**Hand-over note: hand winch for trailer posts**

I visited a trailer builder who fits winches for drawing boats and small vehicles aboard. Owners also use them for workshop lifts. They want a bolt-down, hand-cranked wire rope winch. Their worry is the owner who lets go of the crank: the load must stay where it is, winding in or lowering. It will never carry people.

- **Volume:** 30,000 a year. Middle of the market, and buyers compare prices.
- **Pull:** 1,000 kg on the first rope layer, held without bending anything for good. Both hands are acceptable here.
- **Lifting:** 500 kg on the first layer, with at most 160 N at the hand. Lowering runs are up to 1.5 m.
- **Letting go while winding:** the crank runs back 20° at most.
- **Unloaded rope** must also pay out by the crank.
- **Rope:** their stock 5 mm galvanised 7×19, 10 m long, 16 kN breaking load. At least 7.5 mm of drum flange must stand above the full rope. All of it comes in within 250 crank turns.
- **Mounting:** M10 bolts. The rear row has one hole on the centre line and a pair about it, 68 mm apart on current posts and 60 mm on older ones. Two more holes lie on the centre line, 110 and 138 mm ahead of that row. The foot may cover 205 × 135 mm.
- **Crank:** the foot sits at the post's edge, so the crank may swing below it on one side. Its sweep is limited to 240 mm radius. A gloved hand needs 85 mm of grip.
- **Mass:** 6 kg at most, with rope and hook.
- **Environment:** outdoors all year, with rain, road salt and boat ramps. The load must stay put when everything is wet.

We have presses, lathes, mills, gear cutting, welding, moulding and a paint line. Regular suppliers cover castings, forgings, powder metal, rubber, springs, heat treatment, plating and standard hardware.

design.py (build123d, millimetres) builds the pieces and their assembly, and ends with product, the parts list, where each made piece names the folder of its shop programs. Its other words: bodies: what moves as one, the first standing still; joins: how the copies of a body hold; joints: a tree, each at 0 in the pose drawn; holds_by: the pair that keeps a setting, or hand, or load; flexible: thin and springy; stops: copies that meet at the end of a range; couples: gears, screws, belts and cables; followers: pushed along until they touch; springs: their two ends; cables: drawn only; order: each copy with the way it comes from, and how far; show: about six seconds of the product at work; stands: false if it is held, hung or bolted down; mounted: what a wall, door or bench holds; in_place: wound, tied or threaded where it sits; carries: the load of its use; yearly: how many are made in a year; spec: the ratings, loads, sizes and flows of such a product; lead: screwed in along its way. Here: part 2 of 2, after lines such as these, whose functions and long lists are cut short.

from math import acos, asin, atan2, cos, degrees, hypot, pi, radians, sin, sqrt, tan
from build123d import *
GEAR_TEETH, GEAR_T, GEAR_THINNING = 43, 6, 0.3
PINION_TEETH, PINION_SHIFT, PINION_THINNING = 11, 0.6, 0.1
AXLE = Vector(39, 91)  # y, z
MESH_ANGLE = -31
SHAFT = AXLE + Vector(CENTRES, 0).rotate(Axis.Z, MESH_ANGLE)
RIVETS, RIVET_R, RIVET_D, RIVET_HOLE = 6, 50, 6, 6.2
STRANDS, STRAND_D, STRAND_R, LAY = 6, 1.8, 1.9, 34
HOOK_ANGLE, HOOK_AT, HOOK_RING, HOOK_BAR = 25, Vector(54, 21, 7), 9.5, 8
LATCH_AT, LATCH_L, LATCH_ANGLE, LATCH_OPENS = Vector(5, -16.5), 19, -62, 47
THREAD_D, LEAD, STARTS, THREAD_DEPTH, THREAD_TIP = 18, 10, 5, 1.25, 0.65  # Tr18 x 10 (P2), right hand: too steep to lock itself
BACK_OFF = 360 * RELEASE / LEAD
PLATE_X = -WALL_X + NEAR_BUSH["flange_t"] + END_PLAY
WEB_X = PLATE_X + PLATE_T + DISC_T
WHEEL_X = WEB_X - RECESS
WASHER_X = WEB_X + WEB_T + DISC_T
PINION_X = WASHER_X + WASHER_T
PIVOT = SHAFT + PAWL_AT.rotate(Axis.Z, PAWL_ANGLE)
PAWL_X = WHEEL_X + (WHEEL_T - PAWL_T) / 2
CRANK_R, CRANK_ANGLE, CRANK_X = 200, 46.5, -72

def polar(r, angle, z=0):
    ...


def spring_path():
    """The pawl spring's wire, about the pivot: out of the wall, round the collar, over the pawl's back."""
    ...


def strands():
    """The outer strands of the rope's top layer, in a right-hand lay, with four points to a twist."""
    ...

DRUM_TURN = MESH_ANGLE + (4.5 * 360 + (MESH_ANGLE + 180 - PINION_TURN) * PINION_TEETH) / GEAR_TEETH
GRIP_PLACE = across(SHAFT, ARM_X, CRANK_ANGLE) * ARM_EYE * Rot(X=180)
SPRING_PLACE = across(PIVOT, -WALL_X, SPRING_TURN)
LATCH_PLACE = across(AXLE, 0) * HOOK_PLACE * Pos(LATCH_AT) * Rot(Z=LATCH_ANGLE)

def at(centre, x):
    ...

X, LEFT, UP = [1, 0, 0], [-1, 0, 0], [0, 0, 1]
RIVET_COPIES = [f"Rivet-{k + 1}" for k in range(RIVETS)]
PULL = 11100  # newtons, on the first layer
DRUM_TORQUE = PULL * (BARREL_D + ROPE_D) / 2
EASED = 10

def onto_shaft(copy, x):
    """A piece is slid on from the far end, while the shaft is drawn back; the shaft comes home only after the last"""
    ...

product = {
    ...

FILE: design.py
    "joins": [
        ["Bolt plate-1", "Frame-1", "weld"],  # MIG fillets along its upper ends, to both walls
        ["Near bush-1", "Frame-1", "press"], ["Far bush-1", "Frame-1", "press"],
        ["Flat flange-1", "Barrel-1", "weld"], ["Dished flange-1", "Barrel-1", "weld"],  # MIG fillets round the spigots, outside the rope's room
        ["Pressure washer-1", "Pinion-1", "braze"],  # copper, in the furnace, before both are hardened
        ["Friction disc-1", "Ratchet wheel-1", "glue"], ["Friction disc-2", "Ratchet wheel-1", "glue"],  # hot-cured phenolic adhesive, as on brake shoes
        *[[rivet, "Drum gear-1", "stake"] for rivet in RIVET_COPIES],
        # The release is set on each winch: with the brake shut, a gauge holds the collar's dog BACK_OFF from the pinion's, and the shaft is drilled through the collar.
        ["Spring pin-1", "Pinion shaft-1", "press"], ["Spring pin-1", "Stop collar-1", "press"],
        ["Rope-1", "Barrel-1", "linked"], ["Hook-1", "Rope-1", "linked"],
    ],

    "joints": [
        {"name": "crank", "type": "hinge", "on": "frame", "moves": "pinion", "at": at(SHAFT, 0), "axis": X, "holds_by": ["Pawl-1", "Ratchet wheel-1"]},
        {"name": "drum", "type": "hinge", "on": "frame", "moves": "drum", "at": at(AXLE, 0), "axis": X},
        {"name": "release", "type": "screw", "on": "pinion", "moves": "crank", "at": at(SHAFT, PINION_X), "axis": X, "pitch": LEAD, "range": [-BACK_OFF, 0]},
        {"name": "slip", "type": "hinge", "on": "crank", "moves": "wheel", "at": at(SHAFT, WEB_X), "axis": X, "holds_by": ["Friction disc-1", "Backing plate-1"]},
        {"name": "pawl", "type": "hinge", "on": "frame", "moves": "pawl", "at": at(PIVOT, PAWL_X), "axis": X, "range": [-9, 0]},  # the teeth's lift; a finger could raise it further
        {"name": "grip", "type": "hinge", "on": "crank", "moves": "grip", "at": list(GRIP_PLACE.position), "axis": list(Plane(GRIP_PLACE).z_dir)},
        {"name": "latch", "type": "hinge", "on": "drum", "moves": "latch", "at": list(LATCH_PLACE.position), "axis": list(Plane(LATCH_PLACE).z_dir), "range": [-LATCH_OPENS, 0], "holds_by": ["Hook latch-1", "Hook-1"]},
    ],
    "stops": [{"joint": "release", "at": 0, "between": ["Pressure washer-1", "Friction disc-2"]}, {"joint": "release", "at": -BACK_OFF, "between": ["Pinion-1", "Stop collar-1"]}],
    "couples": [{"follows": "drum", "drive": "crank", "ratio": -PINION_TEETH / GEAR_TEETH, "between": ["Drum gear-1", "Pinion-1"]}],
    "followers": [{"joint": "pawl", "between": ["Pawl-1", "Ratchet wheel-1"], "toward": 1}],
    "springs": [{"copy": "Pawl spring-1", "from": ["frame", list((SPRING_PLACE * Pos(spring_path() @ 0)).position)], "to": ["pawl", list((SPRING_PLACE * Pos(spring_path() @ 1)).position)]}],
    "cables": [{"d": STRAND_D, "finish": "galvanised steel", "through": path} for path in strands()],
    "order": [
        {"group": "pinion", "steps": [{"put": ["Pinion-1"]}, {"put": ["Pressure washer-1"], "from": LEFT, "travel": 10}]},
        {"group": "wheel", "steps": [{"put": ["Ratchet wheel-1"]}, {"put": ["Friction disc-1"], "from": LEFT, "travel": 10}, {"put": ["Friction disc-2"], "from": X, "travel": 10}]},
        {"group": "drum", "steps": [
            {"put": ["Barrel-1"]},
            {"put": ["Flat flange-1"], "from": LEFT, "travel": 35},
            {"put": ["Dished flange-1"], "from": X, "travel": 25},
            {"put": ["Drum gear-1"], "from": LEFT, "travel": 30},
            *[{"put": [copy], "path": [[20, 0, 0], at(polar(40, DRUM_TURN + 360 * k / RIVETS), 0)]} for k, copy in enumerate(RIVET_COPIES)],
            {"put": ["Keeper bolt-1"], "from": LEFT, "travel": 20},
            {"put": ["Hook-1", "Hook latch-1"], "from": at(polar(1, HOOK_ANGLE), 0), "travel": 40},
            {"put": ["Rope-1", "Ferrule-1"], "in_place": "wound"},  # it comes with its hook on, and is wound after the keeper is clamped
            {"put": ["Rope keeper-1"], "from": X, "travel": 20},
            {"put": ["Keeper nut-1"], "from": X, "travel": 20},
            {"put": ["Axle sleeve-1"], "from": LEFT, "travel": 120},
        ]},
        {"group": "handle", "steps": [
            {"put": ["Grip spindle-1"]},
            {"put": ["Grip-1"], "from": list(-Plane(GRIP_PLACE).z_dir), "travel": 120},
            {"put": ["Crank arm-1"], "from": list(-Plane(GRIP_PLACE).z_dir), "travel": 25},
            {"put": ["Grip nut-1"], "from": list(-Plane(GRIP_PLACE).z_dir), "travel": 20},
        ]},
        {"put": ["Frame-1"]},
        {"put": ["Bolt plate-1"], "from": UP, "travel": 120},
        {"put": ["Near bush-1"], "from": X, "travel": 20},
        {"put": ["Far bush-1"], "from": LEFT, "travel": 20},
        {"put": ["Pinion shaft-1"], "from": LEFT, "travel": 140},
        onto_shaft("Backing plate-1", PLATE_X),
        onto_shaft("@wheel", WHEEL_X),
        {**onto_shaft("@pinion", WASHER_X), "put": ["@pinion", "Stop collar-1"], "lead": LEAD, "at": at(SHAFT, PINION_X)},
        {"put": ["Spring pin-1"], "from": at(polar(1, CRANK_ANGLE), 0), "travel": 30},
        {"put": ["Shaft clip-1"], "from": LEFT, "travel": 35},
        {"put": ["Pawl pivot-1"], "from": X, "travel": 20},
        {"put": ["Pivot nut-1"], "from": LEFT, "travel": 20},
        {"put": ["Pawl spring-1"], "from": X, "travel": 20},
        {"put": ["Pawl-1"], "from": X, "travel": 15},
        {"put": ["Pawl clip-1"], "from": UP, "travel": 20},
        {"put": ["@drum"], "from": [0, -cos(radians(MESH_ANGLE)), -sin(radians(MESH_ANGLE))], "travel": 130},
        {"put": ["Axle bolt-1"], "from": LEFT, "travel": 140},
        {"put": ["Lock nut-1"], "from": X, "travel": 20},
        {"put": ["Saddle clip-1"], "from": LEFT, "travel": 30},
        {"put": ["@handle"], "from": LEFT, "travel": 30},
        {"put": ["Lock nut-2"], "from": LEFT, "travel": 20},
    ],
    "show": [
        {"move": {"crank": 1080}, "seconds": 3.5, "steady": True},  # winding in: the pawl clicks
        {"move": {"release": -EASED, "slip": EASED}, "seconds": 0.3},  # the crank eases the brake
        {"move": {"crank": 360, "slip": 720 + EASED}, "seconds": 2.5, "steady": True},  # lowering: the pawl holds the wheel
    ],
    "carries": [{"on": ["Barrel-1"], "newtons": PULL, "way": [0, -1, 0]}],
    "spec": {
        "grams": 5500,
        "loads": [{"joint": "drum", "newton_metres": DRUM_TORQUE / 1000}],
        "work": [{"drive": "crank", "by": "arm", "out": "drum", "travel": 360 * PINION_TEETH / GEAR_TEETH, "newtons": DRUM_TORQUE}],
    },
    "stands": False,
    # Five M10 bolts hold it at the edge of a post or beam, so that the crank swings clear.
    # The rear three clamp the bolt plate; the two in the slots stand at their outer ends on current posts.
    "mounted": ["Frame-1"],
}
